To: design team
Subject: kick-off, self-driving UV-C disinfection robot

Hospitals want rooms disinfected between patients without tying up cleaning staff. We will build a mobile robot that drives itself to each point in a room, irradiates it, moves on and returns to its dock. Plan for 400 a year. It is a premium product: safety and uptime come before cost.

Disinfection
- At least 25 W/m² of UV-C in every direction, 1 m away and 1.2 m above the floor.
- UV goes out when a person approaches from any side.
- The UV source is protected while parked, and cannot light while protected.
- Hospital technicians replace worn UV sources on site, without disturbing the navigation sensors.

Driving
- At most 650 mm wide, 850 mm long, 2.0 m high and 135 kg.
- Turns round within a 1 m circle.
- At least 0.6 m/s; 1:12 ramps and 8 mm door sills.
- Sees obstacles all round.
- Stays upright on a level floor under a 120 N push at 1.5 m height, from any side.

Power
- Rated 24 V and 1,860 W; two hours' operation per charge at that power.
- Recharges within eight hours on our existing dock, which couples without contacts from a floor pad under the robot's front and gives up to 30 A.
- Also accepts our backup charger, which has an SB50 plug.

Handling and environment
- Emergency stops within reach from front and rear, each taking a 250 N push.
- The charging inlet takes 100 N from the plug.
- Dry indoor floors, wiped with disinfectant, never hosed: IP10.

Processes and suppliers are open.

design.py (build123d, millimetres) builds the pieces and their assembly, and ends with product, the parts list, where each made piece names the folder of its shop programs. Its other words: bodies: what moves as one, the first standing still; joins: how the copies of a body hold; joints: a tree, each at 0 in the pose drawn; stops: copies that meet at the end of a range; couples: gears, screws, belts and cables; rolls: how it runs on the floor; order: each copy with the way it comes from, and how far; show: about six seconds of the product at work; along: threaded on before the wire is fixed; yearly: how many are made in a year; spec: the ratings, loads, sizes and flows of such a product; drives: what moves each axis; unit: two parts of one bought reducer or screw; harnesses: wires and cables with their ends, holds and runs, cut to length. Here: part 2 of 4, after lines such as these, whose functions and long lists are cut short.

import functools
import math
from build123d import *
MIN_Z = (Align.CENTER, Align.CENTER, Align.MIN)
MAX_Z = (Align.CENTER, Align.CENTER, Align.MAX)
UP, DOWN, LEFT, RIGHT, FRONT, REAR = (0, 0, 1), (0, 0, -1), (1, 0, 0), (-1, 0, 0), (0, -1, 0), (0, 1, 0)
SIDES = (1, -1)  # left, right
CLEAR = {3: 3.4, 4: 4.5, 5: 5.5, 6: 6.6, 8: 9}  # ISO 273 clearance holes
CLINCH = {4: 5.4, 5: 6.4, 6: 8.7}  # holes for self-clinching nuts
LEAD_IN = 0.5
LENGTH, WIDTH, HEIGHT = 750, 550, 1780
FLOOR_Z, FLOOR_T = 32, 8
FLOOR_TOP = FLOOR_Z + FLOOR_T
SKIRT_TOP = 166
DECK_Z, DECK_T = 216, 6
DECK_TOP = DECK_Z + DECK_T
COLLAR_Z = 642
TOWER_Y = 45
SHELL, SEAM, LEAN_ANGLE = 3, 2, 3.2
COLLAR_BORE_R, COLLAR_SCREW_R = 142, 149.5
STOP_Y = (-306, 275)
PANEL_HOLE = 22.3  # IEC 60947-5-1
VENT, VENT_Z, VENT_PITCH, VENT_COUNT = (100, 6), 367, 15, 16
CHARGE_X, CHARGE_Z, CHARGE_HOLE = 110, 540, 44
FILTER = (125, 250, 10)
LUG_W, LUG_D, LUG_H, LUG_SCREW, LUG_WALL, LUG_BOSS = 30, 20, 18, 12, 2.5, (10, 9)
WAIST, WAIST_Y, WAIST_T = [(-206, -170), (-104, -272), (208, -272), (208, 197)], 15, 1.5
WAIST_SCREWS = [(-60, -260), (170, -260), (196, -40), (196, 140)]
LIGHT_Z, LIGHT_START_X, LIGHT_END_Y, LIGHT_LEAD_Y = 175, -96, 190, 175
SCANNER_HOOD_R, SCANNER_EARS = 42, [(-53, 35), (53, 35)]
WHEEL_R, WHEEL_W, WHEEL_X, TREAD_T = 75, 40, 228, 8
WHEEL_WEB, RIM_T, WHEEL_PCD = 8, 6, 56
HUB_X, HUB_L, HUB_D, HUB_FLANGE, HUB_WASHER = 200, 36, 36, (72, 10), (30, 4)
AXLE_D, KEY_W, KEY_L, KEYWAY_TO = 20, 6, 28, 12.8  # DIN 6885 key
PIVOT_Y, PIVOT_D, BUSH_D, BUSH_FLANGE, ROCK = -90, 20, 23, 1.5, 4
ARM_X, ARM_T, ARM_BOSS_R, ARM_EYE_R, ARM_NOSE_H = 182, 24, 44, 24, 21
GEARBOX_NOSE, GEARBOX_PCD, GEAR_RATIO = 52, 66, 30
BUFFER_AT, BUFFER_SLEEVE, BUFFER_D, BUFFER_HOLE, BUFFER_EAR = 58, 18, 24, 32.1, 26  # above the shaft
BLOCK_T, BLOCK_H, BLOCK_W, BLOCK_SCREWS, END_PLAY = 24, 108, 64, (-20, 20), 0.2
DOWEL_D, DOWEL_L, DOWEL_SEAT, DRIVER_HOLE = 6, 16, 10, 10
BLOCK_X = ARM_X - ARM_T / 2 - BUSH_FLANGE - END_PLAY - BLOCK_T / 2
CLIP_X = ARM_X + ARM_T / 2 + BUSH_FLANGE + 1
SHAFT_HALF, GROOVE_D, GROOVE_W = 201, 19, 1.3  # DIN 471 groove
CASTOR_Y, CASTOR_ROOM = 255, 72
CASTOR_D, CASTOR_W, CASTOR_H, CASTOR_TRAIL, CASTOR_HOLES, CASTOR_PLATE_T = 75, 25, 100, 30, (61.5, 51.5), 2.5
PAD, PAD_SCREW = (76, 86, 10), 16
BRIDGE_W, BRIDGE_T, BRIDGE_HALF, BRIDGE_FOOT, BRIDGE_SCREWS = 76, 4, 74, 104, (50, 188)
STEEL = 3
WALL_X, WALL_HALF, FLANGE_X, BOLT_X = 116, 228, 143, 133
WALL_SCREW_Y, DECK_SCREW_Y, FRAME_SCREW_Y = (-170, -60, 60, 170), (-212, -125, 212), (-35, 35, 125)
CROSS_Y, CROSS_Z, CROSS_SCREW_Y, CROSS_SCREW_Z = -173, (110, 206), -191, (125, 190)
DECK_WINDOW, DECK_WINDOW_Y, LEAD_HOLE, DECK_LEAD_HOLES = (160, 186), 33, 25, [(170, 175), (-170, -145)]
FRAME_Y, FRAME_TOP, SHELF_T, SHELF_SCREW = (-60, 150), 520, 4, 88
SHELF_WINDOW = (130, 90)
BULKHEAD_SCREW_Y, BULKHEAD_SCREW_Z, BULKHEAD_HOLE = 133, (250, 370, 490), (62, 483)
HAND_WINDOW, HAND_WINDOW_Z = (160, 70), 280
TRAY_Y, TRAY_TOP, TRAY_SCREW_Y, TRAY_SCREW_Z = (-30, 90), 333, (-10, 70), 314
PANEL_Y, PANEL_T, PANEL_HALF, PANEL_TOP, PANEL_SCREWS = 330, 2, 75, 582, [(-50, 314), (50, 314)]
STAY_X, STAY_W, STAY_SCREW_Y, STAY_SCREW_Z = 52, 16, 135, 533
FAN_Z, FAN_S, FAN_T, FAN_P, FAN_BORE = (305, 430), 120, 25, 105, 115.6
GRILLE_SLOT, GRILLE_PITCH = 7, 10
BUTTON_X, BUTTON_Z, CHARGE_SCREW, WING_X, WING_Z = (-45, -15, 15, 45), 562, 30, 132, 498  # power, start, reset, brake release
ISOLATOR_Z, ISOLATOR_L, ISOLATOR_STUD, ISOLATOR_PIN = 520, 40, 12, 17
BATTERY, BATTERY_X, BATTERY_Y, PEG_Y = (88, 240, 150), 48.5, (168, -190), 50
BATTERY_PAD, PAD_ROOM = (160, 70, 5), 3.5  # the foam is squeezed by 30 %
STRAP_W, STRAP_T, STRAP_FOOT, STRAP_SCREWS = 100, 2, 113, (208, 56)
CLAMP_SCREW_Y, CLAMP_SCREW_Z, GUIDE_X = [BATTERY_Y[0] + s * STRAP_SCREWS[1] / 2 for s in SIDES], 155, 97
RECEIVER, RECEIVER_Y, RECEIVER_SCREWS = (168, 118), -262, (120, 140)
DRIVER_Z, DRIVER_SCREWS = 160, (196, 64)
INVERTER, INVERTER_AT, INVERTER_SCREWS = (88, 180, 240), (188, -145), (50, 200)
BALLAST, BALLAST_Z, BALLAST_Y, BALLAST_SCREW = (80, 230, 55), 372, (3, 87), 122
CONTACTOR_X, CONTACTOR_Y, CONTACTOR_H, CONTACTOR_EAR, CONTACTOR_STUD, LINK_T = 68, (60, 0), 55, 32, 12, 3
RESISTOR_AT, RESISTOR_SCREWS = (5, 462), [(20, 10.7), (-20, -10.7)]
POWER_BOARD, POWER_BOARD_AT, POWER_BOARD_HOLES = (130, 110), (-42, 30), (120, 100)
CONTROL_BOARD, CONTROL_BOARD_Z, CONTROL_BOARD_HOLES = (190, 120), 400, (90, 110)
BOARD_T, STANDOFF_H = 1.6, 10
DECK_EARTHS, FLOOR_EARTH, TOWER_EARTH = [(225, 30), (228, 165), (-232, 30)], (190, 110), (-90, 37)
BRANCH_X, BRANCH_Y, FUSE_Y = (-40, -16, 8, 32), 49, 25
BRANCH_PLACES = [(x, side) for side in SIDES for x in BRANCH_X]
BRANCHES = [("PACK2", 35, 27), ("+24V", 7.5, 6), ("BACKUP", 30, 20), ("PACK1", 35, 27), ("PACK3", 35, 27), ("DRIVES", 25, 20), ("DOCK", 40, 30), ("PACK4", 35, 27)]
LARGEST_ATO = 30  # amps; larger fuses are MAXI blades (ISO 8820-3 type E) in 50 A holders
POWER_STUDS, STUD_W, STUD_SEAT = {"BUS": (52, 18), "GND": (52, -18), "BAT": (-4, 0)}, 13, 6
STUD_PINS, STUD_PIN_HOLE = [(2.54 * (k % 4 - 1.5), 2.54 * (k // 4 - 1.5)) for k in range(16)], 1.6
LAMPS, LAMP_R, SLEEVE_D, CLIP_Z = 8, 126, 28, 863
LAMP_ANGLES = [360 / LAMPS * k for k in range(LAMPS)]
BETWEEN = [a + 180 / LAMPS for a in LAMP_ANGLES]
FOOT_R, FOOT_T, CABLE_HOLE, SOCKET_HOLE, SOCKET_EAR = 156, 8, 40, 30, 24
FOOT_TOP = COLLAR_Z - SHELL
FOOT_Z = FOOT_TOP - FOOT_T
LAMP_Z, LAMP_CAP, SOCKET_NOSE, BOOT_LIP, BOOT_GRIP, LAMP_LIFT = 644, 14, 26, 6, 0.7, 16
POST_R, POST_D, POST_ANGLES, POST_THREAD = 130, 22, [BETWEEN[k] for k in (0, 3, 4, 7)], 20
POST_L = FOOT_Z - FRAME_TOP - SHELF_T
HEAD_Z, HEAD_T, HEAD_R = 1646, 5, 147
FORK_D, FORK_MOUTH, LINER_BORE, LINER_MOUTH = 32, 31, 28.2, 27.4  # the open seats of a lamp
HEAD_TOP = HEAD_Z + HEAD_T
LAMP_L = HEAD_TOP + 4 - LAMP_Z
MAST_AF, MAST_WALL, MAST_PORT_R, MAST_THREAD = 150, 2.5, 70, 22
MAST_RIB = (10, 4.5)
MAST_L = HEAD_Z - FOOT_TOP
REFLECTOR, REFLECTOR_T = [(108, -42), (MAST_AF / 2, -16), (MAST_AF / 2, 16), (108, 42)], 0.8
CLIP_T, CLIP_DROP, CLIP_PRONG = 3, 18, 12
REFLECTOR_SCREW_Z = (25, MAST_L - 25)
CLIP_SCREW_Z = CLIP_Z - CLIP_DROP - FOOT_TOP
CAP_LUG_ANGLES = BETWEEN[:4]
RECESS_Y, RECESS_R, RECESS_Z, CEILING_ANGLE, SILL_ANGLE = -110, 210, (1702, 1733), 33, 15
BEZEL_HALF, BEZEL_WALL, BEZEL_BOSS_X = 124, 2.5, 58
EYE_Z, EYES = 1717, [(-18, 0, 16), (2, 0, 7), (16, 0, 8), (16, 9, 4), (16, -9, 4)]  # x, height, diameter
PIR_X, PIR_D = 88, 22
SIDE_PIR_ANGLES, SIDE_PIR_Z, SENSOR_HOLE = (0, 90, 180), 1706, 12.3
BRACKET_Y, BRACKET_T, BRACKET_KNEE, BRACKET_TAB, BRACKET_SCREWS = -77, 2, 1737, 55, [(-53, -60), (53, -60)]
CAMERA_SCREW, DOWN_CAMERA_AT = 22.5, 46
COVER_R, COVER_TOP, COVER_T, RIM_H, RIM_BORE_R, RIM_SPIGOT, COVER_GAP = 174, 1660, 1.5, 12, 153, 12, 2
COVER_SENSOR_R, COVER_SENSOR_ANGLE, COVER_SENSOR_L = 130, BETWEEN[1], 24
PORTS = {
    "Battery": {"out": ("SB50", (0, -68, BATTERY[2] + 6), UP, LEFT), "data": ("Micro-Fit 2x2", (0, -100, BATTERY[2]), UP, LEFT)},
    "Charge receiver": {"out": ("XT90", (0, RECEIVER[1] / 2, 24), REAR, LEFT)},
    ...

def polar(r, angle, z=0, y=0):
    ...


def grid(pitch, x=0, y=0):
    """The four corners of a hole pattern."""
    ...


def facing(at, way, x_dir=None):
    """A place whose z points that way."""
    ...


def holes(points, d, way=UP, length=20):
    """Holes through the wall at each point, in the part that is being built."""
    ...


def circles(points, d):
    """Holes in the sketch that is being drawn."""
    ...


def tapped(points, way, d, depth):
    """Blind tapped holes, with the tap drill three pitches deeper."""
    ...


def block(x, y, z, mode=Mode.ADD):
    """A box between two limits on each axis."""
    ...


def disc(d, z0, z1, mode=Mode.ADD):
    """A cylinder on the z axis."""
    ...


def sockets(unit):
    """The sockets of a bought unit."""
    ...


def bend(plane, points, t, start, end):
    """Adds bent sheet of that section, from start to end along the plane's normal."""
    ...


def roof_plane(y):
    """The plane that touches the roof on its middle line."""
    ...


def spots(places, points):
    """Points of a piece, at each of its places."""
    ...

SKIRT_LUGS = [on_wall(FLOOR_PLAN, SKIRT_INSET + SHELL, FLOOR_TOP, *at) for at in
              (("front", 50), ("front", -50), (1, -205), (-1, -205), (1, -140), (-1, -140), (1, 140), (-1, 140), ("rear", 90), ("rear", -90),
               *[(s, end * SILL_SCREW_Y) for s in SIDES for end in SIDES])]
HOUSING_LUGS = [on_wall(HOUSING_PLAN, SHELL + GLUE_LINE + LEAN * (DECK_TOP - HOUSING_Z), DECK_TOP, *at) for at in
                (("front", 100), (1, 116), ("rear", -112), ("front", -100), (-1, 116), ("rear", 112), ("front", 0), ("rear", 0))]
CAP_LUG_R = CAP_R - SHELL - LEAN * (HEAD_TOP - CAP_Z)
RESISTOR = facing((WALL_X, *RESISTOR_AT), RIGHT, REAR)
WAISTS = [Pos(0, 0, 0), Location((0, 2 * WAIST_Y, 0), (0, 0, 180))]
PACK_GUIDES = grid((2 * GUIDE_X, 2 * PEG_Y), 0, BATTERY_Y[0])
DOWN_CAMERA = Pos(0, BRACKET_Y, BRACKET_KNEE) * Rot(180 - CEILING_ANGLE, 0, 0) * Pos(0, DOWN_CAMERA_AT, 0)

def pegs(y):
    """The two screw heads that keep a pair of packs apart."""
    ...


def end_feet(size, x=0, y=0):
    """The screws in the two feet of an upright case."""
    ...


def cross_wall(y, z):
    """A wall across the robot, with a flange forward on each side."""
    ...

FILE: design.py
# ---------------------------------------------------------------- upper frame
def frame_side(side):
    """Carries two ballasts outside, and the tower on its two top tabs."""
    line = [(side * FLANGE_X, FRAME_TOP), (side * WALL_X, FRAME_TOP), (side * WALL_X, DECK_TOP), (side * FLANGE_X, DECK_TOP)]
    with BuildPart() as plate:
        bend(Plane.XZ, line[::side], STEEL, -FRAME_Y[1], -FRAME_Y[0])
        with BuildSketch(Plane.YZ):
            with Locations((TOWER_Y, FRAME_TOP)):  # clears the screws of the posts
                RectangleRounded(2 * SHELF_SCREW - 36, 28, 4)
        extrude(amount=WIDTH, both=True, mode=Mode.SUBTRACT)
        x = side * WALL_X
        holes([(side * BOLT_X, y, DECK_TOP) for y in FRAME_SCREW_Y], CLEAR[6])
        holes([(side * BOLT_X, TOWER_Y + s * SHELF_SCREW, FRAME_TOP) for s in SIDES], CLINCH[6])
        holes([(x, BULKHEAD_SCREW_Y, z) for z in BULKHEAD_SCREW_Z], CLEAR[5], LEFT)
        holes([(x, y, TRAY_SCREW_Z) for y in TRAY_SCREW_Y], CLEAR[5], LEFT)
        holes([(x, y, BALLAST_Z + s * BALLAST_SCREW) for y in BALLAST_Y for s in SIDES], CLINCH[4], LEFT)
        if side > 0:
            holes(spots([RESISTOR], RESISTOR_SCREWS), 3, LEFT)
    return plate.part


def make_left_frame():
    return frame_side(1)


def make_right_frame():
    return frame_side(-1)


def control_board_holes():
    return [(k * CONTROL_BOARD_HOLES[0], s * CONTROL_BOARD_HOLES[1] / 2) for k in (-1, 0, 1) for s in SIDES]


def make_bulkhead():
    y = FRAME_Y[1]
    with BuildPart() as wall:
        cross_wall(y, (DECK_TOP + 10, FRAME_TOP - 10))
        holes([(s * WALL_X, BULKHEAD_SCREW_Y, z) for s in SIDES for z in BULKHEAD_SCREW_Z], CLINCH[5], LEFT)
        holes([(x, y, CONTROL_BOARD_Z + z) for x, z in control_board_holes()], 3, REAR)
        holes([(BULKHEAD_HOLE[0], y, BULKHEAD_HOLE[1])], CABLE_HOLE, REAR)
        with BuildSketch(Plane((0, y, HAND_WINDOW_Z), LEFT, FRONT)):  # for leads, and for the hand that unplugs the lower packs
            RectangleRounded(*HAND_WINDOW, 20)
        extrude(amount=STEEL, mode=Mode.SUBTRACT)
    return wall.part


def make_power_tray():
    low = TRAY_TOP - 30
    with BuildPart() as tray:
        bend(Plane.XZ, [(WALL_X, low), (WALL_X, TRAY_TOP), (-WALL_X, TRAY_TOP), (-WALL_X, low)], STEEL, -TRAY_Y[1], -TRAY_Y[0])
        holes([(s * WALL_X, y, TRAY_SCREW_Z) for s in SIDES for y in TRAY_SCREW_Y], CLINCH[5], LEFT)
        holes([(x, y, TRAY_TOP) for x, y in grid(POWER_BOARD_HOLES, *POWER_BOARD_AT)], 3)
        holes([(CONTACTOR_X + s * CONTACTOR_EAR, y, TRAY_TOP) for s in SIDES for y in CONTACTOR_Y], CLINCH[4])
    return tray.part


def make_tower_shelf():
    with BuildPart() as shelf:
        with BuildSketch():
            RectangleRounded(2 * FLANGE_X, FRAME_Y[1] - FRAME_Y[0], 8)
            RectangleRounded(*SHELF_WINDOW, 20, mode=Mode.SUBTRACT)  # for a lead and the warm air
            circles([(s * STAY_X, STAY_SCREW_Y - TOWER_Y) for s in SIDES], CLEAR[5])
            circles(grid((2 * BOLT_X, 2 * SHELF_SCREW)), CLEAR[6])
            circles([polar(POST_R, a) for a in POST_ANGLES], CLEAR[8])
        extrude(amount=SHELF_T)
    return shelf.part


def make_rear_panel():
    y = PANEL_Y
    with BuildPart() as panel:
        bend(Plane.XY, [(0, y), (-PANEL_HALF, y), (-PANEL_HALF, y - 22)], PANEL_T, DECK_TOP + 6, PANEL_TOP)
        bend(Plane.XY, [(PANEL_HALF, y - 22), (PANEL_HALF, y), (0, y)], PANEL_T, DECK_TOP + 6, WING_Z - 4)
        block((0, WING_X), (y - PANEL_T, y), (WING_Z, PANEL_TOP))  # wing for the charge socket
        bend(Plane.YZ, [(y - 28, DECK_TOP), (y, DECK_TOP), (y, PANEL_TOP)], PANEL_T, 8 - PANEL_HALF, PANEL_HALF - 8)
        holes([(*at, DECK_TOP) for at in PANEL_SCREWS], CLEAR[5])
        with BuildSketch(Plane.XZ.offset(-y)):  # finger guards of the fans
            for rise in range(-5 * GRILLE_PITCH, 6 * GRILLE_PITCH, GRILLE_PITCH):
                with Locations(*[(0, z + rise) for z in FAN_Z]):
                    SlotOverall(round(math.sqrt(FAN_BORE ** 2 - 4 * rise ** 2)), GRILLE_SLOT)
        extrude(amount=PANEL_T, mode=Mode.SUBTRACT)
        holes([(x, y, z) for fan in FAN_Z for x, z in grid((FAN_P, FAN_P), 0, fan)], CLEAR[5], REAR)
        holes([(x, y, BUTTON_Z) for x in BUTTON_X] + [(0, y, ISOLATOR_Z)], PANEL_HOLE, REAR)
        holes([(0, y, ISOLATOR_Z - ISOLATOR_PIN)], CLEAR[4], REAR)
        holes([(CHARGE_X, y, CHARGE_Z + s * CHARGE_SCREW) for s in SIDES], CLINCH[4], REAR)
        holes([(s * STAY_X, y, STAY_SCREW_Z) for s in SIDES], CLEAR[6], REAR)  # M5, with room to be set
        block((CHARGE_X - 11, CHARGE_X + 11), (y - 5, y + 5), (CHARGE_Z - 21, CHARGE_Z + 21), Mode.SUBTRACT)
    return panel.part


def make_panel_stay():
    """Takes the push on the buttons and the charging plug from the rear panel to the shelf."""
    low, back = FRAME_TOP - STEEL, PANEL_Y - PANEL_T
    with BuildPart() as stay:
        bend(Plane.YZ, [(STAY_SCREW_Y - 9, low), (back, low), (back, STAY_SCREW_Z + 9)], STEEL, -STAY_W / 2, STAY_W / 2)
        holes([(0, STAY_SCREW_Y, low)], CLINCH[5])
        holes([(0, back, STAY_SCREW_Z)], CLINCH[5], REAR)
    return stay.part


def make_contactor_link():
    span = CONTACTOR_Y[0] - CONTACTOR_Y[1] - 2 * CONTACTOR_STUD
    with BuildPart() as link:
        with BuildSketch():
            SlotCenterToCenter(span, 16, rotation=90)
            circles([(0, s * span / 2) for s in SIDES], CLEAR[6])
        extrude(amount=LINK_T)
    return link.part


def board(size, points, *drilled):
    with BuildPart() as laminate:
        with BuildSketch():
            RectangleRounded(*size, 3)
            circles(points, 3.2)
            for places, d in drilled:
                circles(places, d)
        extrude(amount=BOARD_T)
    return laminate.part


def make_power_board():
    fuse_pegs = [(x, side * FUSE_Y) for (x, side), (_, fuse, _) in zip(BRANCH_PLACES, BRANCHES) if fuse <= LARGEST_ATO]
    return board(POWER_BOARD, grid(POWER_BOARD_HOLES), (fuse_pegs, 2.4), (spots([Pos(*at) for at in POWER_STUDS.values()], STUD_PINS), STUD_PIN_HOLE))


def make_control_board():
    return board(CONTROL_BOARD, control_board_holes())


# ---------------------------------------------------------------- tower
def socket_screws():
    return spots([Rot(0, 0, a) for a in LAMP_ANGLES], [(LAMP_R, s * SOCKET_EAR) for s in SIDES])


def make_tower_foot():
    with BuildPart() as plate:
        with BuildSketch():
            Circle(FOOT_R)
            circles([(0, 0)], CABLE_HOLE)
            circles([polar(LAMP_R, a) for a in LAMP_ANGLES], SOCKET_HOLE)
            circles([polar(MAST_PORT_R, a) for a in BETWEEN[::2]] + [polar(POST_R, a) for a in POST_ANGLES], CLEAR[8])
            circles([polar(COLLAR_SCREW_R, a) for a in BETWEEN], 4)
            circles(socket_screws(), 3)
            circles([TOWER_EARTH], 5)
            circles([polar(COVER_SENSOR_R, COVER_SENSOR_ANGLE)], SENSOR_HOLE)
        extrude(amount=FOOT_T)
    return plate.part


def make_lamp_boot():
    """Seals a socket's nose in the tower foot, and its thin lip sheds what runs down the lamp; both bores stretch by 5 %. z = 0 at the socket's face."""
    nose, plug, lip = SOCKET_NOSE / 2 - BOOT_GRIP, SOCKET_HOLE / 2 + 0.05, SLEEVE_D / 2 - BOOT_GRIP
    low, seat = FOOT_Z - LAMP_Z, FOOT_TOP - LAMP_Z
    with BuildPart() as boot:
        with BuildSketch(Plane.XZ):
            Polygon((nose, low), (plug, low), (plug, seat), (plug + 0.45, seat), (plug + 0.45, 0), (lip + 0.9, BOOT_LIP), (lip + 0.4, BOOT_LIP), (lip, BOOT_LIP - 1), (lip, 0), (nose, 0), align=None)
        revolve(axis=Axis.Z)
    return boot.part


def lamp_fork():
    """A lamp's seat in a plate, open toward +x."""
    with BuildSketch() as fork:
        Circle(FORK_D / 2)
        Rectangle(FORK_D, FORK_MOUTH, align=(Align.MIN, Align.CENTER))
    return fork.sketch


def make_tower_head():
    with BuildPart() as plate:
        with BuildSketch():
            Circle(HEAD_R)
            circles([(0, 0)], CABLE_HOLE)
            with PolarLocations(LAMP_R, LAMPS):
                add(lamp_fork(), mode=Mode.SUBTRACT)
            circles([polar(MAST_PORT_R, a) for a in BETWEEN[::2]], CLEAR[8])
            circles([polar(CAP_LUG_R - LUG_SCREW, a) for a in CAP_LUG_ANGLES], CLEAR[4])
            circles(BRACKET_SCREWS, 4)
        extrude(amount=HEAD_T)
    return plate.part


def make_tower_post():
    with BuildPart() as post:
        disc(POST_D, 0, POST_L)
        chamfer(post.edges().filter_by(GeomType.CIRCLE), 1)
        tapped([(0, 0, 0)], UP, 8, POST_THREAD)
        tapped([(0, 0, POST_L)], DOWN, 8, POST_THREAD)
    return post.part


def mast_section():
    """An octagonal tube with a screw port in every other corner."""
    with BuildSketch() as hollow:
        RegularPolygon(MAST_AF / 2 - MAST_WALL, LAMPS, major_radius=False, rotation=BETWEEN[0])
        with PolarLocations(MAST_PORT_R + 10, 4, BETWEEN[0]):
            SlotCenterToCenter(20, 15, mode=Mode.SUBTRACT)
        with PolarLocations(MAST_AF / 2, LAMPS):  # ribs for the tapping screws
            Rectangle(2 * MAST_RIB[1], MAST_RIB[0], mode=Mode.SUBTRACT)
    with BuildSketch() as section:
        RegularPolygon(MAST_AF / 2, LAMPS, major_radius=False, rotation=BETWEEN[0])
        fillet(section.vertices(), 3)
        add(hollow.sketch, mode=Mode.SUBTRACT)
        circles([polar(MAST_PORT_R, a) for a in BETWEEN[::2]], 6.8)
    return section.sketch


def make_mast():
    with BuildPart() as mast:
        extrude(mast_section(), MAST_L)
        holes([polar(MAST_PORT_R, a, z) for a in BETWEEN[::2] for z in (0, MAST_L)], 8, UP, 2 * MAST_THREAD)
        for a in LAMP_ANGLES:  # pilots for tapping screws
            holes([polar(MAST_AF / 2, a, z) for z in (*REFLECTOR_SCREW_Z, CLIP_SCREW_Z)], 2.8, polar(1, a))
    return mast.part


def make_reflector():
    """A mirror trough behind one lamp."""
    with BuildPart() as trough:
        bend(Plane.XY, REFLECTOR[::-1], REFLECTOR_T, 1, MAST_L - 1)
        holes([(MAST_AF / 2, 0, z) for z in (*REFLECTOR_SCREW_Z, CLIP_SCREW_Z)], 3.9, LEFT)
    return trough.part


def make_lamp_clip():
    back = MAST_AF / 2 + REFLECTOR_T
    with BuildPart() as clip:
        bend(Plane.XZ, [(LAMP_R, CLIP_T), (back, CLIP_T), (back, -CLIP_DROP - 8)], CLIP_T, -10, 10)
        with BuildSketch(Plane((LAMP_R, 0, 0))):
            Circle(FORK_D / 2 + 4)
            Rectangle(FORK_D, FORK_D + 8, align=(Align.MIN, Align.CENTER))
            with Locations((CLIP_PRONG, 0)):
                Rectangle(FORK_D, 2 * FORK_D, align=(Align.MIN, Align.CENTER), mode=Mode.SUBTRACT)
        extrude(amount=CLIP_T)
        extrude(Pos(LAMP_R, 0) * lamp_fork(), CLIP_T, mode=Mode.SUBTRACT)
        fillet(clip.edges().filter_by(Axis.Z).group_by(Axis.X)[-1], 2)
        holes([(back, 0, -CLIP_DROP)], 3.9, LEFT)
    return clip.part


def make_sensor_bracket():
    y, t = BRACKET_Y, BRACKET_T
    tip = Vector(y, BRACKET_KNEE) + Vector(polar(BRACKET_TAB, 180 - CEILING_ANGLE))
    with BuildPart() as bracket:
        bend(Plane.YZ, [(tip.X, tip.Y), (y, BRACKET_KNEE), (y, EYE_Z)], t, -36, 36)
        for x, _ in BRACKET_SCREWS:
            bend(Plane.YZ, [(y, EYE_Z), (y, HEAD_TOP), (y + 27, HEAD_TOP)], t, x - 13, x + 13)
        with BuildSketch(Plane.XZ.offset(-y)):
            with Locations((0, EYE_Z - 1)):
                RectangleRounded(2 * PIR_X + 28, 30, 4)
        extrude(amount=-t)
        holes([(*at, HEAD_TOP) for at in BRACKET_SCREWS], CLEAR[4])
        holes([(s * x, y, EYE_Z) for s in SIDES for x in (CAMERA_SCREW, BEZEL_BOSS_X)], CLEAR[3], REAR)
        holes([(x, y, EYE_Z) for x in (-PIR_X, 0, PIR_X)], 16.3, REAR)
        with Locations(*[DOWN_CAMERA * Pos(s * CAMERA_SCREW, 0) for s in SIDES]):
            Cylinder(CLEAR[3] / 2, 4 * t, mode=Mode.SUBTRACT)
    return bracket.part


# ---------------------------------------------------------------- standard parts
def hex_socket(across, top, depth):
    with BuildSketch(Plane.XY.offset(top)) as key:
        RegularPolygon(across / 2, 6, major_radius=False)
    extrude(key.sketch, -depth, mode=Mode.SUBTRACT)


@functools.cache
def cap_screw(d, length):
    """ISO 4762."""
    head, key = {3: (5.5, 2.5), 4: (7, 3), 5: (8.5, 4), 6: (10, 5), 8: (13, 6)}[d]
    with BuildPart() as screw:
        disc(head, 0, d)
        chamfer(screw.edges().sort_by(Axis.Z)[-1], d / 10)
        disc(d, -length, 0)
        hex_socket(key, d, 0.55 * d)
    return screw.part


@functools.cache
def button_screw(d, length):
    """ISO 7380."""
    head, key = {3: (5.7, 2), 4: (7.6, 2.5), 5: (9.5, 3), 6: (10.5, 4), 8: (14, 5)}[d]
    with BuildPart() as screw:
        disc(head, 0, 0.55 * d)
        fillet(screw.edges().sort_by(Axis.Z)[-1], 0.46 * d)
        disc(d, -length, 0)
        hex_socket(key, 0.55 * d, 0.35 * d)
    return screw.part


@functools.cache
def tapping_screw(d, length):
    """ISO 7049."""
    with BuildPart() as screw:
        disc(1.89 * d, 0, 0.8 * d)
        fillet(screw.edges().sort_by(Axis.Z)[-1], 0.35 * d)
        disc(d, 0.8 * d - length, 0)
        with Locations((0, 0, -length)):
            Cone(0.1 * d, d / 2, 0.8 * d, align=MIN_Z)
        with Locations(Pos(0, 0, 0.8 * d), Location((0, 0, 0.8 * d), (0, 0, 90))):
            Box(d, 0.2 * d, 0.8 * d, mode=Mode.SUBTRACT)
    return screw.part


def make_skirt_screw():
    """ISO 4017: on the floor, a flat ratchet turns it from the side."""
    with BuildPart() as screw:
        with BuildSketch():
            RegularPolygon(7 / 2, 6, major_radius=False)
        extrude(amount=2.8)
        disc(4, -16, 0)
    return screw.part


def make_dowel():
    """ISO 2338."""
    with BuildPart() as pin:
        disc(DOWEL_D, 0, DOWEL_L)
        chamfer(pin.edges().filter_by(GeomType.CIRCLE), 0.6)
    return pin.part


def make_set_screw():
    with BuildPart() as screw:
        disc(6, -12, 0)
        hex_socket(3, 0, 3.5)
    return screw.part


@functools.cache
def nut(d, across, high):
    with BuildPart() as hexagon:
        with BuildSketch():
            RegularPolygon(across / 2, 6, major_radius=False)
            Circle(d / 2, mode=Mode.SUBTRACT)
        extrude(amount=high)
    return hexagon.part


@functools.cache
def ring(bore, outside, z0, z1):
    """A washer, insert, sleeve, seal or bearing."""
    with BuildPart() as tube:
        disc(outside, z0, z1)
        disc(bore, z0, z1, Mode.SUBTRACT)
    return tube.part


@functools.cache
def clinch_nut(d):
    outside, high = {4: (7.9, 2), 5: (8.7, 2), 6: (11, 4)}[d]
    with BuildPart() as clinch:
        disc(outside, 0, high)
        disc(CLINCH[d], -0.9, 0)
        Hole(d / 2)
    return clinch.part


def make_castor_nut():
    """ISO 7040."""
    with BuildPart() as locknut:
        add(nut(8, 13, 6.8))
        with Locations((0, 0, 6.8)):
            Cone(6.1, 5.2, 2.4, align=MIN_Z)
        Hole(4)
    return locknut.part


def make_standoff():
    with BuildPart() as standoff:
        with BuildSketch():
            RegularPolygon(5.5 / 2, 6, major_radius=False)
        extrude(amount=STANDOFF_H)
        disc(3, -6, 0)
        disc(3, STANDOFF_H - 6, STANDOFF_H, Mode.SUBTRACT)
    return standoff.part


def make_pivot_bush():
    with BuildPart() as bush:
        disc(BUSH_D, -10, 0)
        chamfer(bush.edges().sort_by(Axis.Z)[0], LEAD_IN)
        disc(30, 0, BUSH_FLANGE)
        Hole(PIVOT_D / 2)
    return bush.part


def make_circlip():
    with BuildPart() as clip:
        with BuildSketch():
            with Locations((0, 0.5)):
                Circle(GROOVE_D / 2 + 2.1)
            with Locations((0, -10)):
                RectangleRounded(11.6, 6, 1.5)
                Rectangle(3.6, 8, mode=Mode.SUBTRACT)
            Circle(GROOVE_D / 2, mode=Mode.SUBTRACT)
            circles([(s * 3.8, -10.9) for s in SIDES], 2)
        extrude(amount=1.2)
    return clip.part


def make_wheel_key():
    with BuildPart() as key:
        with BuildSketch(Plane.YZ.offset(AXLE_D / 2 - 3.5)):
            SlotOverall(KEY_L, KEY_W, rotation=90)
        extrude(amount=KEY_W)
    return key.part


@functools.cache
def grommet(hole, bore, panel, lip=2):
    with BuildPart() as rubber:
        disc(hole + 2 * lip, -lip, panel + lip)
        fillet(rubber.edges().filter_by(GeomType.CIRCLE), lip / 2)
        disc(2 * hole, 0, panel, Mode.SUBTRACT)
        disc(hole, 0, panel)
        Hole(bore / 2)
    return rubber.part


def fork_liner(panel):
    """Edge strip round a lamp's seat. The lamp slides in it, and snaps out between its two ends."""
    with BuildPart() as liner:
        add(grommet(FORK_D, LINER_BORE, panel))
        block((0, FORK_D), (-LINER_MOUTH / 2, LINER_MOUTH / 2), (-panel, 2 * panel), Mode.SUBTRACT)
    return liner.part


def make_socket_cap():
    with BuildPart() as cap:
        disc(CHARGE_HOLE + 6, 0, 2)
        fillet(cap.edges().sort_by(Axis.Z)[-1], 1.5)
        disc(CHARGE_HOLE, -SHELL - 0.2, 0)
        with Locations((0, 0, -SHELL - 0.2)):
            Cone(CHARGE_HOLE / 2 - 1, CHARGE_HOLE / 2 + 0.7, 3, align=MAX_Z)
        disc(CHARGE_HOLE - 4, -10, 0, Mode.SUBTRACT)
    return cap.part


def make_air_filter():
    with BuildPart() as mat:
        Box(*FILTER, align=MIN_Z)
        holes([(x, y, 0) for z in FAN_Z for x, y in grid((FAN_P, FAN_P), 0, z - VENT_Z)], 10)  # for the heads of the fan screws
    return mat.part


def edge_guard(window, t):
    with BuildPart() as guard:
        for grow, z, high in ((4, -1, 1), (0, 0, t), (4, t, 1)):
            with BuildSketch(Plane.XY.offset(z)):
                RectangleRounded(window[0] + 2 * grow, window[1] + 2 * grow, 20 + grow)
                RectangleRounded(window[0] - 3, window[1] - 3, 18.5, mode=Mode.SUBTRACT)
            extrude(amount=high)
    return guard.part


def make_tie_mount():
    """The cable lies along x."""
    with BuildPart() as mount:
        Box(19, 19, 1.5, align=MIN_Z)
        Box(9, 6, 5, align=MIN_Z)
        block((-2.5, 2.5), (-4, 4), (1.5, 3.5), Mode.SUBTRACT)
    return mount.part


def make_cover_closure():
    with BuildPart() as tape:
        with BuildSketch(Plane.XZ.rotated((0, 0, 82))):
            with Locations((COVER_R, 0)):
                Rectangle(1.5, COVER_TOP - COLLAR_Z - 2 * RIM_H, align=Align.MIN)
        revolve(axis=Axis.Z, revolution_arc=16)
    return tape.part


# ---------------------------------------------------------------- castor: its wheel trails at -x
def make_castor_plate():
    with BuildPart() as plate:
        with BuildSketch():
            RectangleRounded(77, 67, 6)
            circles(grid(CASTOR_HOLES), 8.2)
        extrude(amount=-CASTOR_PLATE_T)
        with Locations((0, 0, -CASTOR_PLATE_T)):  # upper ball race
            Cone(23, 18, 4, align=MAX_Z)
        disc(10, -14.2, -CASTOR_PLATE_T)  # king pin, riveted under the fork
        with Locations((0, 0, -14.2)):
            Cone(4.8, 7.4, 2.4, align=MAX_Z)
    return plate.part


def make_castor_fork():
    top, axle, hub, t = -11.5, (-CASTOR_TRAIL, 0, CASTOR_D / 2 - CASTOR_H), 32, 2.5
    with BuildPart() as fork:
        with BuildSketch(Plane.YZ):
            with Locations((0, top - CASTOR_H)):
                RectangleRounded(hub + 2 * t, 2 * CASTOR_H, 2.5 * t)
                RectangleRounded(hub, 2 * CASTOR_H - 2 * t, 1.5 * t, mode=Mode.SUBTRACT)
        extrude(amount=CASTOR_D, both=True)
        with BuildSketch(Plane.XZ) as leg:
            Polygon((25, top), (-25, top), (axle[0] - 14, axle[2] - 10), (axle[0] + 4, axle[2] - 10), (25, top - 9), align=None)
            fillet(leg.vertices().group_by(Axis.Y)[0], 9)
        extrude(amount=CASTOR_D, both=True, mode=Mode.INTERSECT)
        with Locations((0, 0, top)):  # lower ball race
            Cone(25, 23, 4.5, align=MIN_Z)
        holes([(0, 0, top)], 10.2)
        with Locations(facing(axle, REAR)):
            Cylinder(4, hub + 2 * t)
        for s in SIDES:  # bolt head and nut
            with BuildSketch(Plane((axle[0], s * (hub / 2 + t), axle[2]), LEFT, (0, s, 0))):
                RegularPolygon(6.4, 6, major_radius=False)
            extrude(amount=5.2)
    return fork.part


def make_castor_wheel():
    with BuildPart() as wheel:
        disc(CASTOR_D, -CASTOR_W / 2, CASTOR_W / 2)
        fillet(wheel.edges().filter_by(GeomType.CIRCLE), 4)
        holes([(0, 0, s * CASTOR_W / 2) for s in SIDES], 50, UP, 15)
        disc(18.4, -15.8, 15.8)
        Hole(4.1)
    return wheel.part


# ---------------------------------------------------------------- gearmotor: z = 0 on its flange, the output toward +z
def make_gearbox():
    with BuildPart() as case:
        disc(GEARBOX_NOSE - 0.04, 0, 28)
        chamfer(case.edges().sort_by(Axis.Z)[-1], 1)
        disc(80, -10, 0)
        disc(62, -48, -10)
        disc(42, -10, 28, Mode.SUBTRACT)  # seats of the bearings and the seal
        disc(52, -45, -10, Mode.SUBTRACT)  # ring gear
        disc(14, -48, -45, Mode.SUBTRACT)
        holes([polar(GEARBOX_PCD / 2, 45 + 90 * k, -5) for k in range(4)], 5, UP, 10)
    return case.part


def make_gearbox_output():
    """Planet carriers, output shaft and the sleeve on which the seal runs."""
    shoulder = HUB_X - ARM_X + ARM_T / 2
    with BuildPart() as output:
        disc(40, -43, -12)
        for z in (-35, -20):
            with Locations(*[polar(15.7, 120 * k, z) for k in range(3)]):  # planets
                Cylinder(10, 10)
        disc(11, -43, -28, Mode.SUBTRACT)
        disc(25, -12, -8)
        disc(AXLE_D, -8, 20)
        disc(25, 20, shoulder)
        disc(AXLE_D - 0.02, shoulder, shoulder + HUB_L - 1)
        chamfer(output.edges().sort_by(Axis.Z)[-1], LEAD_IN)
        with Locations((0, 0, shoulder + HUB_L / 2)):
            add(make_wheel_key(), mode=Mode.SUBTRACT)
        disc(6, shoulder + HUB_L - 19, shoulder + HUB_L, Mode.SUBTRACT)
    return output.part


def make_motor_stator():
    with BuildPart() as stator:
        block((-30, 30), (-30, 30), (-112, -48))
        chamfer(stator.edges().filter_by(Axis.Z), 9)
        block((-10, 10), (30, 40), (-103, -73))
        disc(33, -103, -57, Mode.SUBTRACT)
        disc(8.06, -112, -48, Mode.SUBTRACT)
        sockets("Motor stator")
    return stator.part


def make_motor_rotor():
    with BuildPart() as rotor:
        disc(8, -154, -43)
        disc(10, -43, -29)  # sun pinion
        disc(32, -102.7, -57.3)  # magnets
        disc(40, -117, -112.2)  # brake disc
        disc(30, -150, -149)  # code disc
    return rotor.part


def make_brake():
    with BuildPart() as brake:
        disc(56, -141, -120.2)  # coil body
        disc(55, -120.2, -117.2)  # armature plate
        with Locations(*[polar(24, 90 + 120 * k, -112) for k in range(3)]):
            Cylinder(2.75, 6, align=MAX_Z)
        block((-7, 7), (24, 35), (-136, -124))
        disc(15, -141, -112, Mode.SUBTRACT)
        sockets("Brake")
    return brake.part


def make_encoder():
    with BuildPart() as encoder:
        disc(44, -158, -141)
        block((-10, 10), (16, 30), (-157, -143))
        disc(34, -155, -141, Mode.SUBTRACT)
        sockets("Encoder")
    return encoder.part


# ---------------------------------------------------------------- electrical units
def case(size, radius, z=0):
    """The body of a unit, standing at z."""
    with BuildSketch(Plane.XY.offset(z)) as outline:
        RectangleRounded(size[0], size[1], radius)
    extrude(outline.sketch, size[2] - z)


def make_battery():
    with BuildPart() as pack:
        case(BATTERY, 5)
        _, y, top = PORTS["Battery"]["out"][1]
        block((-22, 22), (y - 12, y + 12), (BATTERY[2], top))
        sockets("Battery")
    return pack.part


def make_charge_receiver():
    with BuildPart() as unit:
        case((*RECEIVER, 36), 10, -FLOOR_T - 2)  # the coil looks through the floor plate
        case((RECEIVER_SCREWS[0] + 20, RECEIVER_SCREWS[1] + 16, 3), 6)
        holes([(x, y, 0) for x, y in grid(RECEIVER_SCREWS)], CLEAR[5])
        sockets("Charge receiver")
    return unit.part


def make_motor_driver():
    with BuildPart() as unit:
        case((DRIVER_SCREWS[0] + 12, DRIVER_SCREWS[1] + 16, 4), 4)
        case((DRIVER_SCREWS[0] - 14, DRIVER_SCREWS[1] + 14, 30), 4)
        holes([(x, y, 0) for x, y in grid(DRIVER_SCREWS)], CLEAR[4])
        sockets("Motor driver")
    return unit.part


def make_scanner():
    """It hangs head down through the deck, and looks toward -y."""
    with BuildPart() as unit:
        disc(90, 0, 36)
        block((-45, 45), (0, 56), (0, 36))
        with BuildSketch():
            with Locations((0, SCANNER_EARS[0][1])):
                SlotCenterToCenter(2 * SCANNER_EARS[1][0], 14)
        extrude(amount=5)
        holes([(*at, 0) for at in SCANNER_EARS], CLEAR[5])
        with Locations(*[at for _, at, _, _ in PORTS["Scanner"].values()]):
            Cylinder(8, 10, align=MAX_Z)
        sockets("Scanner")
    return unit.part

def make_scanner_hood():
    low = SKIRT_TOP + 3 - DECK_TOP
    with BuildPart() as hood:
        with BuildSketch(Plane.XZ) as section:
            Polygon((0, 0), (0, low), (SCANNER_HOOD_R, low), (SCANNER_HOOD_R, low + 10), (31, -DECK_T), (31, 0), align=None)
            fillet(section.vertices().group_by(Axis.X)[-1], 4)
        revolve(axis=Axis.Z)
    return hood.part


INVERTER_STUDS = {"plus": (-18, 55), "minus": (-18, 10)}
INVERTER_EARTH = (8, INVERTER[1] / 2, 70)


def make_inverter():
    with BuildPart() as unit:
        case(INVERTER, 5)
        case((INVERTER_SCREWS[0] + 16, INVERTER_SCREWS[1] + 14, 3), 5)
        holes([(x, y, 0) for x, y in grid(INVERTER_SCREWS)], CLEAR[5])
        with Locations((INVERTER[0] / 2, 0, INVERTER[2] / 2)):
            with GridLocations(0, 16, 1, 9):  # cooling fins
                Box(12, 10, INVERTER[2], mode=Mode.SUBTRACT)
        with Locations(facing((0, -INVERTER[1] / 2, INVERTER[2] / 2), FRONT, LEFT)):
            with GridLocations(0, 9, 1, 8):  # grille of its fan
                Box(60, 5, 8, mode=Mode.SUBTRACT)
        with Locations(*[(*at, INVERTER[2]) for at in INVERTER_STUDS.values()]):
            Cylinder(9, 8, align=MIN_Z)
            Cylinder(3, 20, align=MIN_Z)
        with Locations(facing(INVERTER_EARTH, REAR)):
            Cylinder(3, 12, align=MIN_Z)
        with Locations(facing((0, -INVERTER[1] / 2, 200), FRONT, LEFT)):  # its residual-current breaker
            Box(36, 45, 6, align=MIN_Z)
            Box(16, 8, 14, align=MIN_Z)
        sockets("Inverter")
    return unit.part


def make_ballast():
    with BuildPart() as unit:
        case(BALLAST, 2, 4)
        for s in SIDES:  # feet
            block((-25, 25), (s * (BALLAST[1] / 2 - 10), s * (BALLAST_SCREW + 7)), (0, 4))
        holes([(0, s * BALLAST_SCREW, 0) for s in SIDES], CLEAR[4])
        sockets("Ballast")
    return unit.part


def make_contactor():
    with BuildPart() as unit:
        disc(50, 0, CONTACTOR_H - 3)
        with BuildSketch():
            SlotCenterToCenter(2 * CONTACTOR_EAR, 12)
        extrude(amount=4)
        holes([(s * CONTACTOR_EAR, 0, 0) for s in SIDES], CLEAR[4])
        with Locations(*[(0, s * CONTACTOR_STUD, 0) for s in SIDES]):
            Cylinder(7, CONTACTOR_H, align=MIN_Z)
            Cylinder(3, CONTACTOR_H + 12, align=MIN_Z)
        sockets("Contactor")
    return unit.part


def make_precharge_resistor():
    with BuildPart() as unit:
        Box(50, 14, 15, align=MIN_Z)
        chamfer(unit.edges().filter_by(Axis.X).group_by(Axis.Z)[-1], 3)
        with Locations(*RESISTOR_SCREWS):
            Box(10, 8, 2, align=MIN_Z)
            Hole(CLEAR[3] / 2)
        with Locations(facing((0, 0, 8), LEFT)):  # solder tags
            Cylinder(1.2, 70)
    return unit.part


def make_power_stud():
    with BuildPart() as terminal:
        Box(STUD_W, STUD_W, STUD_SEAT, align=MIN_Z)
        disc(6, STUD_SEAT, STUD_SEAT + 10)
        with Locations(*STUD_PINS):
            Box(1.1, 1.1, 3, align=MAX_Z)
    return terminal.part


def make_isolator():
    with BuildPart() as switch:
        disc(46, 4 - ISOLATOR_L, -PANEL_T)
        disc(22, -PANEL_T, 8)
        disc(12.1, -6, 8, Mode.SUBTRACT)
        disc(30.2, -12.05, -5.95, Mode.SUBTRACT)
        with Locations((0, -ISOLATOR_PIN, 0)):  # keeps it from turning
            Cylinder(2.1, PANEL_T, align=MAX_Z)
        with Locations(*[(s * ISOLATOR_STUD, 0, -ISOLATOR_L) for s in SIDES]):
            Cylinder(8, 4, align=MIN_Z)
            Cylinder(4, 14, align=MAX_Z)
    return switch.part


def make_isolator_spindle():
    with BuildPart() as spindle:
        disc(30, -12, -6)  # cam
        disc(12, -6, 9)
        Box(6, 6, 20, align=MIN_Z)  # the knob clips onto this square
    return spindle.part


def make_isolator_knob():
    with BuildPart() as knob:
        disc(20, 9, 13)
        with BuildSketch(Plane.XY.offset(13)):
            SlotOverall(42, 10)
        extrude(amount=16)
        fillet(knob.edges().group_by(Axis.Z)[-1], 2)
        add(make_isolator_spindle(), mode=Mode.SUBTRACT)
    return knob.part


def upright_case(name, size):
    with BuildPart() as unit:
        case(size, 3)
        case((size[0] - 10, size[1] + 30, 3), 4)
        holes([(*at, 0) for at in end_feet(size)], CLEAR[4])
        with Locations((-size[0] / 2, 0, size[2] / 2 + 5)):
            with GridLocations(0, 12, 1, 6):  # cooling fins
                Box(6, 7, size[2], mode=Mode.SUBTRACT)
        sockets(name)
    return unit.part


def make_led_strip():
    _, (_, y), (x, _), _ = WAIST
    with BuildPart() as strip:
        with BuildSketch(Plane.XY.offset(LIGHT_Z)) as run:
            Polygon((LIGHT_START_X + 2, y), (LIGHT_START_X + 2, y - 2), (x + 2, y - 2), (x + 2, LIGHT_END_Y - 2), (x, LIGHT_END_Y - 2), (x, y), align=None)
            fillet(run.vertices().sort_by_distance((x + 2, y - 2))[0], 2 * WAIST_T + 2)
            fillet(run.vertices().sort_by_distance((x, y))[0], 2 * WAIST_T)
        extrude(amount=5, both=True)
        block((x - 6, x), (LIGHT_LEAD_Y - 6, LIGHT_LEAD_Y + 6), (LIGHT_Z - 3.2, LIGHT_Z + 3.2))
        sockets("LED strip")
    return strip.part


def make_fan_frame():
    with BuildPart() as frame:
        with BuildSketch(Plane.XY, Plane.XY.offset(FAN_T - 4)):
            RectangleRounded(FAN_S, FAN_S, 6)
        extrude(amount=4)
        disc(FAN_S - 0.4, 0, FAN_T)
        disc(FAN_BORE, 0, FAN_T, Mode.SUBTRACT)
        disc(42, 0, 3.4)
        with Locations(Rot(0, 0, 0), Rot(0, 0, 90)):  # struts
            Box(FAN_BORE + 1, 4.4, 3.4, align=MIN_Z)
        holes([(x, y, 0) for x, y in grid((FAN_P, FAN_P))], 4.3, UP, 2 * FAN_T)
    return frame.part


def make_fan_rotor():
    with BuildPart() as rotor:
        disc(42, 3.8, FAN_T - 0.5)
        with Locations(*[Rot(0, 0, 360 / 7 * k) * Location((36, 0, 14), (35, 0, 0)) for k in range(7)]):
            Box(36, 22, 1.4)
    return rotor.part


def make_stop_body():
    with BuildPart() as body:
        disc(29.5, 0, 11)
        fillet(body.edges().sort_by(Axis.Z)[-1], 1.2)
        disc(22, -13, 0)
        disc(18.3, 5, 11, Mode.SUBTRACT)
    return body.part


def make_stop_head():
    with BuildPart() as head:
        disc(30, 17, 31)
        fillet(head.edges().sort_by(Axis.Z)[-1], 7)
        fillet(head.edges().sort_by(Axis.Z)[0], 1.5)
        disc(18, 10, 17)
    return head.part


def make_stop_contacts():
    with BuildPart() as contacts:
        block((-15, 15), (-15, 15), (-19, -13))
        block((-19, 19), (-10, 10), (-47, -19))
        sockets("Stop contacts")
    return contacts.part


def make_button_body():
    with BuildPart() as body:
        disc(25, 0, 2.2)
        chamfer(body.edges().sort_by(Axis.Z)[-1], 0.8)
        disc(22, -16, 0)
        disc(20, -30, -16)
        with Locations(*[(s * 2.75, 0, -30) for s in SIDES]):  # solder tabs
            Box(0.5, 2.8, 7, align=MAX_Z)
        disc(17.2, -3.3, 3, Mode.SUBTRACT)
    return body.part


def make_button():
    with BuildPart() as button:
        disc(17, -0.3, 2.5)
        fillet(button.edges().sort_by(Axis.Z)[-1], 0.25)
    return button.part


def make_charge_socket():
    with BuildPart() as socket:
        case((2 * CHARGE_SCREW + 14, 30, 3), 5)
        block((-20.5, 20.5), (-10.5, 10.5), (-40, 0))
        block((-18, 18), (-8.2, 8.2), (-15, 3), Mode.SUBTRACT)  # takes an SB50 plug
        holes([(s * CHARGE_SCREW, 0, 0) for s in SIDES], CLEAR[4])
    return socket.part


LAMP_PINS = [(x, y, 0) for x, y in grid((6.35, 7.9))]  # G10q base


def make_lamp_socket():
    with BuildPart() as socket:
        disc(SOCKET_NOSE, 0, LAMP_Z - FOOT_Z)
        chamfer(socket.edges().sort_by(Axis.Z)[-1], LEAD_IN)
        disc(34, -22, 0)
        with BuildSketch():
            SlotCenterToCenter(2 * SOCKET_EAR, 10, rotation=90)
        extrude(amount=-4)
        holes([(0, s * SOCKET_EAR, 0) for s in SIDES], CLEAR[3])
        holes([(x, y, LAMP_Z - FOOT_Z) for x, y, _ in LAMP_PINS], 2.35)
    return socket.part


def make_lamp():
    """The burner between its ceramic end caps; electrodes and return wires are left out."""
    with BuildPart() as lamp:
        disc(SLEEVE_D, 0, LAMP_CAP)
        chamfer(lamp.edges().sort_by(Axis.Z)[0], LEAD_IN)
        disc(19, LAMP_CAP, LAMP_L - LAMP_CAP)
        disc(SLEEVE_D, LAMP_L - LAMP_CAP, LAMP_L)
        with Locations(*LAMP_PINS):
            Cylinder(2.35 / 2, 8, align=MAX_Z)
    return lamp.part


def make_depth_camera():
    with BuildPart() as camera:
        case((90, 25, 25), 12)
        holes([(s * CAMERA_SCREW, 0, 0) for s in SIDES], 3, UP, 12)
        for x, rise, d in EYES:  # lens barrels, which stand in the bezel's holes
            with Locations((x, rise, 25)):
                Cylinder(d / 2 - 0.6, 7, align=MIN_Z)
        sockets("Depth camera")
    return camera.part


def make_floor_camera():
    with BuildPart() as camera:
        case((64, 12, 12), 2)
        holes([(s * CAMERA_SCREW, 0, 0) for s in SIDES], 3, UP, 12)
        holes([(x, 0, 12) for x in (-20, 0, 20)], 6, UP, 1)
        sockets("Floor camera")
    return camera.part


def make_person_sensor():
    with BuildPart() as sensor:
        disc(PIR_D, 0, 29)
        fillet(sensor.edges().sort_by(Axis.Z)[-1], PIR_D / 2 - 1)  # Fresnel dome
        disc(16, -12, 0)
        sockets("Person sensor")
    return sensor.part


def make_side_sensor():
    with BuildPart() as sensor:
        disc(10, 0, 4)
        fillet(sensor.edges().sort_by(Axis.Z)[-1], 2.9)  # Fresnel dome
        disc(15, 0, 1)
        disc(12, -16, 0)
        sockets("Side sensor")
    return sensor.part


def make_cover_sensor():
    """It looks along x, between two lamps, at the cover's lower edge."""
    with BuildPart() as sensor:
        disc(15, 0, 16)
        disc(12, -COVER_SENSOR_L, 0)
        holes([(7.5, 0, 10)], 6, LEFT, 3)  # glass lens
        sockets("Cover sensor")
    return sensor.part


# ---------------------------------------------------------------- where each copy stands
def each(places, *inner):
    """The inner places, within each of the outer ones."""
    return [place * at for place in places for at in inner]


def heads(points, z, way=UP):
    """Screws that bear at height z."""
    return [facing((*tuple(at)[:2], z), way) for at in points]


def through_walls(points):
    """Screws at each (y, z) of both side walls."""
    return [facing((s * (WALL_X + STEEL), y, z), (s, 0, 0)) for s in SIDES for y, z in points]


def behind(screws, grip):
    """The nuts of screws that clamp so much."""
    return each(screws, Pos(0, 0, -grip) * FLIP)


FLIP = Rot(180, 0, 0)
AXLES = [facing((0, 0, WHEEL_R), (s, 0, 0), (0, s, 0)) for s in SIDES]  # z outward, y up
PIVOTS = [Pos(0, PIVOT_Y, 0) * axle for axle in AXLES]
GEARMOTORS = each(AXLES, Pos(0, 0, ARM_X - ARM_T / 2))
BUFFERS = [Pos(0, 0, BUFFER_AT) * at for at in each(PIVOTS, Pos(0, 0, BLOCK_X + BLOCK_T / 2))]
CASTORS = [Location((s * ARM_X, y, CASTOR_H), (0, 0, -90)) for y in (-CASTOR_Y, CASTOR_Y) for s in SIDES]
CASTOR_AXLES = each(CASTORS, Location((-CASTOR_TRAIL, 0, CASTOR_D / 2 - CASTOR_H), (90, 0, 0)))
BAYS = [Pos(0, BATTERY_Y[0], FLOOR_TOP), Location((0, BATTERY_Y[1], DECK_TOP), (0, 0, 180))]
DRIVER = facing((0, CROSS_Y, DRIVER_Z), REAR, RIGHT)
BALLASTS = [facing((s * (WALL_X + STEEL), y, BALLAST_Z), (s, 0, 0), (0, s, 0)) for s in SIDES for y in BALLAST_Y[::s]]
CONTACTORS = [Pos(CONTACTOR_X, y, TRAY_TOP) for y in CONTACTOR_Y]
POWER_SEAT = Pos(*POWER_BOARD_AT, TRAY_TOP)
CONTROL_SEAT = facing((0, FRAME_Y[1], CONTROL_BOARD_Z), REAR, RIGHT)
STANDOFFS = each([POWER_SEAT], *heads(grid(POWER_BOARD_HOLES), 0)) + each([CONTROL_SEAT], *heads(control_board_holes(), 0))
FANS = [facing((0, PANEL_Y - PANEL_T, z), FRONT, LEFT) for z in FAN_Z]
BUTTONS = [facing((x, PANEL_Y, BUTTON_Z), REAR, RIGHT) for x in BUTTON_X]
ISOLATOR = facing((0, PANEL_Y, ISOLATOR_Z), REAR, RIGHT)
STUDS = each([POWER_SEAT], *heads(POWER_STUDS.values(), STANDOFF_H + BOARD_T))
STOPS = [roof_plane(y).offset(0.5).location for y in STOP_Y]
TOWER = Pos(0, TOWER_Y, 0)
RAYS = [TOWER * Rot(0, 0, a) for a in LAMP_ANGLES]
COVER_SENSOR = TOWER * Rot(0, 0, COVER_SENSOR_ANGLE) * Pos(COVER_SENSOR_R, 0, FOOT_TOP)
CAP_LUGS = [TOWER * Location(polar(CAP_LUG_R, a, HEAD_TOP), (0, 0, a + 90)) for a in CAP_LUG_ANGLES]
LUGS = SKIRT_LUGS + HOUSING_LUGS + CAP_LUGS
EYE = TOWER * facing((0, BRACKET_Y, EYE_Z), FRONT, LEFT)
POSTS = [polar(POST_R, a, 0, TOWER_Y) for a in POST_ANGLES]
MAST_PORTS = [polar(MAST_PORT_R, a, 0, TOWER_Y) for a in BETWEEN[::2]]
SHELF_TOP, STRAP_TOP = FRAME_TOP + SHELF_T, DECK_TOP + BATTERY[2] + PAD_ROOM + STRAP_T
BALLAST_SCREWS = each(BALLASTS, *[Pos(0, s * BALLAST_SCREW, 4) for s in SIDES])
CONTACTOR_SCREWS = each(CONTACTORS, *[Pos(s * CONTACTOR_EAR, 0, 4) for s in SIDES])
DRIVER_BOLTS = each([DRIVER], *heads(grid(DRIVER_SCREWS), 4))
CROSS_SCREWS = through_walls([(CROSS_SCREW_Y, z) for z in CROSS_SCREW_Z])
BULKHEAD_SCREWS = through_walls([(BULKHEAD_SCREW_Y, z) for z in BULKHEAD_SCREW_Z])
TRAY_SCREWS = through_walls([(y, TRAY_SCREW_Z) for y in TRAY_SCREW_Y])
CLAMP_SCREWS = through_walls([(y, CLAMP_SCREW_Z) for y in CLAMP_SCREW_Y])
CHARGE_SCREWS = [facing((CHARGE_X, PANEL_Y + 3, CHARGE_Z + s * CHARGE_SCREW), REAR) for s in SIDES]
STAY_SCREWS = [facing((s * STAY_X, PANEL_Y, STAY_SCREW_Z), REAR) for s in SIDES] + heads([(s * STAY_X, STAY_SCREW_Y) for s in SIDES], SHELF_TOP)
# Self-clinching nuts by thread: the sheet that each is pressed into, and its places
CLINCHED = {
    4: {"Cross member-1": behind(DRIVER_BOLTS, 4 + STEEL), "Left frame-1": behind(BALLAST_SCREWS[:4], 4 + STEEL), "Right frame-1": behind(BALLAST_SCREWS[4:], 4 + STEEL),
        "Power tray-1": behind(CONTACTOR_SCREWS, 4 + STEEL), "Rear panel-1": behind(CHARGE_SCREWS, 3 + PANEL_T)},
    5: {"Cross member-1": behind(CROSS_SCREWS, 2 * STEEL), "Bulkhead-1": behind(BULKHEAD_SCREWS, 2 * STEEL), "Power tray-1": behind(TRAY_SCREWS, 2 * STEEL),
        "Pack clamp-1": behind(CLAMP_SCREWS, 2 * STEEL),
        **{f"Panel stay-{k + 1}": behind([STAY_SCREWS[k]], PANEL_T + STEEL) + behind([STAY_SCREWS[k + 2]], SHELF_T + STEEL) for k in (0, 1)}},
    6: {**{f"Chassis wall-{k}": heads([(s * BOLT_X, s * y) for y in DECK_SCREW_Y + FRAME_SCREW_Y], DECK_Z - STEEL, DOWN) for k, s in enumerate(SIDES, 1)},
        **{f"{hand} frame-1": heads([(s * BOLT_X, TOWER_Y + end * SHELF_SCREW) for end in SIDES], FRAME_TOP - STEEL, DOWN) for hand, s in zip(("Left", "Right"), SIDES)}},
}
RING_T = 1  # cable lug under a terminal nut
# Cable tie mounts: seat, the way it faces, the way the cable runs
TIES = {
    "floor": ((0, -144, FLOOR_TOP), UP, REAR),
    "right front": ((-200, -60, DECK_TOP), UP, REAR), "right rear": ((-200, 90, DECK_TOP), UP, REAR),
    "rear left": ((110, 180, DECK_TOP), UP, RIGHT), "rear middle": ((15, 270, DECK_TOP), UP, RIGHT),
    "mains left": ((70, -42, SHELF_TOP), UP, RIGHT), "mains right": ((-105, -42, SHELF_TOP), UP, RIGHT),
    "stop front": ((-80, 15, SHELF_TOP), UP, REAR), "stop rear": ((-70, 135, SHELF_TOP), UP, REAR),
    "mast": ((5, 135, SHELF_TOP), UP, REAR), "charge": ((30, 135, SHELF_TOP), UP, FRONT), "head": ((0, TOWER_Y + 62, HEAD_TOP), UP, FRONT),
    "tray": ((50, 40, TRAY_TOP - STEEL), DOWN, REAR), "frame": ((-WALL_X, -46, 310), LEFT, UP),
    "strap": ((-55, -170, STRAP_TOP), UP, REAR), "earth": ((-128, TOWER_Y, SHELF_TOP), UP, RIGHT),
    "deck": ((0, -80, DECK_Z), DOWN, REAR), "brakes": ((20, 66, TRAY_TOP - STEEL), DOWN, REAR), "packs": ((-12, 70, TRAY_TOP - STEEL), DOWN, REAR),
    "inverter": ((4, -88, STRAP_TOP), UP, FRONT),
}

PLACES = {
    "Chassis wall": [Rot(0, 0, 0), Rot(0, 0, 180)], "Sill": [Rot(0, 0, 0), Rot(0, 0, 180)],
    "Wall screw": heads([(s * BOLT_X, y) for s in SIDES for y in WALL_SCREW_Y], FLOOR_TOP + STEEL),
    **{f"M{d} clinch nut": [at for places in sheets.values() for at in places] for d, sheets in CLINCHED.items()},
    "Cross member screw": CROSS_SCREWS,
    "Motor driver": [DRIVER],
    "Driver screw": DRIVER_BOLTS,
    "Castor bridge": [Pos(s * ARM_X, CASTOR_Y, 0) for s in SIDES],
    "Bridge screw": heads([at for s in SIDES for at in grid(BRIDGE_SCREWS, s * ARM_X, CASTOR_Y)], FLOOR_TOP + BRIDGE_T),
    "Castor plate": CASTORS, "Castor fork": CASTORS, "Castor wheel": CASTOR_AXLES,
    "Front castor screw": each(CASTORS[:2], *heads(grid(CASTOR_HOLES), -CASTOR_PLATE_T, DOWN)),
    "Rear castor screw": each(CASTORS[2:], *heads(grid(CASTOR_HOLES), -CASTOR_PLATE_T, DOWN)),
    "Castor nut": each(CASTORS[2:], *heads(grid(CASTOR_HOLES), BRIDGE_T)),
    "Pivot block": [facing((s * BLOCK_X, PIVOT_Y, WHEEL_R), LEFT, REAR) for s in SIDES],
    "Block screw": heads([(s * BLOCK_X, PIVOT_Y + y) for s in SIDES for y in BLOCK_SCREWS], FLOOR_Z, DOWN),
    "Set screw": [facing((s * BLOCK_X, PIVOT_Y - PIVOT_D / 2 - 11.98, WHEEL_R), FRONT) for s in SIDES],
    "Block dowel": heads([(s * BLOCK_X, PIVOT_Y) for s in SIDES], FLOOR_TOP + DOWEL_SEAT - DOWEL_L),
    "Pivot shaft": PIVOTS[:1],
    "Pivot bush": each(PIVOTS, Pos(0, 0, ARM_X + ARM_T / 2), Pos(0, 0, ARM_X - ARM_T / 2) * FLIP),
    "Thrust washer": each(PIVOTS, Pos(0, 0, CLIP_X - 1)),
    "Circlip": each(PIVOTS, Pos(0, 0, CLIP_X + 0.05)),
    "Rocker": [facing((s * ARM_X, PIVOT_Y, WHEEL_R), LEFT, REAR) for s in SIDES],
    "Rocker buffer": BUFFERS, "Buffer sleeve": BUFFERS,
    "Buffer screw": each(BUFFERS, Pos(0, 0, ARM_T)),
    "Castor pad": [Pos(s * ARM_X, -CASTOR_Y, CASTOR_H) for s in SIDES],
    "Pad screw": heads(grid((2 * ARM_X, 2 * PAD_SCREW), 0, -CASTOR_Y), CASTOR_H + PAD[2] + ARM_NOSE_H),
    "Gearbox": GEARMOTORS, "Gearbox output": GEARMOTORS, "Motor stator": GEARMOTORS, "Motor rotor": GEARMOTORS,
    "Brake": GEARMOTORS, "Encoder": GEARMOTORS,
    "Output bearing": each(GEARMOTORS, Pos(0, 0, -8), Pos(0, 0, 8)),
    "Output bearing inner ring": each(GEARMOTORS, Pos(0, 0, -8), Pos(0, 0, 8)),
    "Shaft seal": each(GEARMOTORS, Pos(0, 0, 21)),
    "Gearbox screw": each(GEARMOTORS, *heads([polar(GEARBOX_PCD / 2, 45 + 90 * k) for k in range(4)], ARM_T)),
    "Wheel key": each(AXLES, Pos(0, 0, HUB_X + HUB_L / 2)),
    "Wheel hub": each(AXLES, Pos(0, 0, HUB_X)),
    "Hub washer": each(AXLES, Pos(0, 0, HUB_X + HUB_L)),
    "Hub screw": each(AXLES, Pos(0, 0, HUB_X + HUB_L + HUB_WASHER[1])),
    "Wheel rim": each(AXLES, Pos(0, 0, WHEEL_X)), "Wheel tread": each(AXLES, Pos(0, 0, WHEEL_X)),
    "Wheel screw": each(AXLES, *heads([polar(WHEEL_PCD / 2, 45 + 90 * k) for k in range(4)], WHEEL_X + WHEEL_WEB / 2)),
    "Charge receiver": [Pos(0, RECEIVER_Y, FLOOR_TOP)],
    "Receiver screw": heads(grid(RECEIVER_SCREWS, 0, RECEIVER_Y), FLOOR_TOP + 3),
    "Battery": each(BAYS, *[Pos(s * BATTERY_X, 0, 0) for s in SIDES]),
    "Pack clamp": BAYS[:1], "Clamp screw": CLAMP_SCREWS, "Battery strap": BAYS[1:],
    "Battery pad": each(BAYS, Pos(0, 0, BATTERY[2] + PAD_ROOM - BATTERY_PAD[2])),
    "Pack peg": each(BAYS, *heads(pegs(0), 0)) + heads(PACK_GUIDES, FLOOR_TOP),
    "Strap screw": each(BAYS[1:], *heads(grid(STRAP_SCREWS), STRAP_T)),
    "Shell lug": SKIRT_LUGS + HOUSING_LUGS, "Cap lug": CAP_LUGS,
    "Insert": each(LUGS, Pos(0, LUG_SCREW, 0) * FLIP),
    "Skirt screw": each(SKIRT_LUGS, Pos(0, LUG_SCREW, -FLOOR_T) * FLIP),
    "Shell screw": each(HOUSING_LUGS, Pos(0, LUG_SCREW, -DECK_T) * FLIP) + each(CAP_LUGS, Pos(0, LUG_SCREW, -HEAD_T) * FLIP),
    "Collar screw": heads([polar(COLLAR_SCREW_R, a, 0, TOWER_Y) for a in BETWEEN], COLLAR_Z),
    "Deck screw": heads([(s * BOLT_X, y) for s in SIDES for y in DECK_SCREW_Y], DECK_TOP),
    "Edge guard": [Pos(0, DECK_WINDOW_Y, DECK_Z)],
    "Deck grommet": heads(DECK_LEAD_HOLES, DECK_Z),
    "Waist wall": WAISTS, "LED strip": WAISTS,
    "Waist screw": each(WAISTS, *heads(WAIST_SCREWS, DECK_Z - WAIST_T, DOWN)),
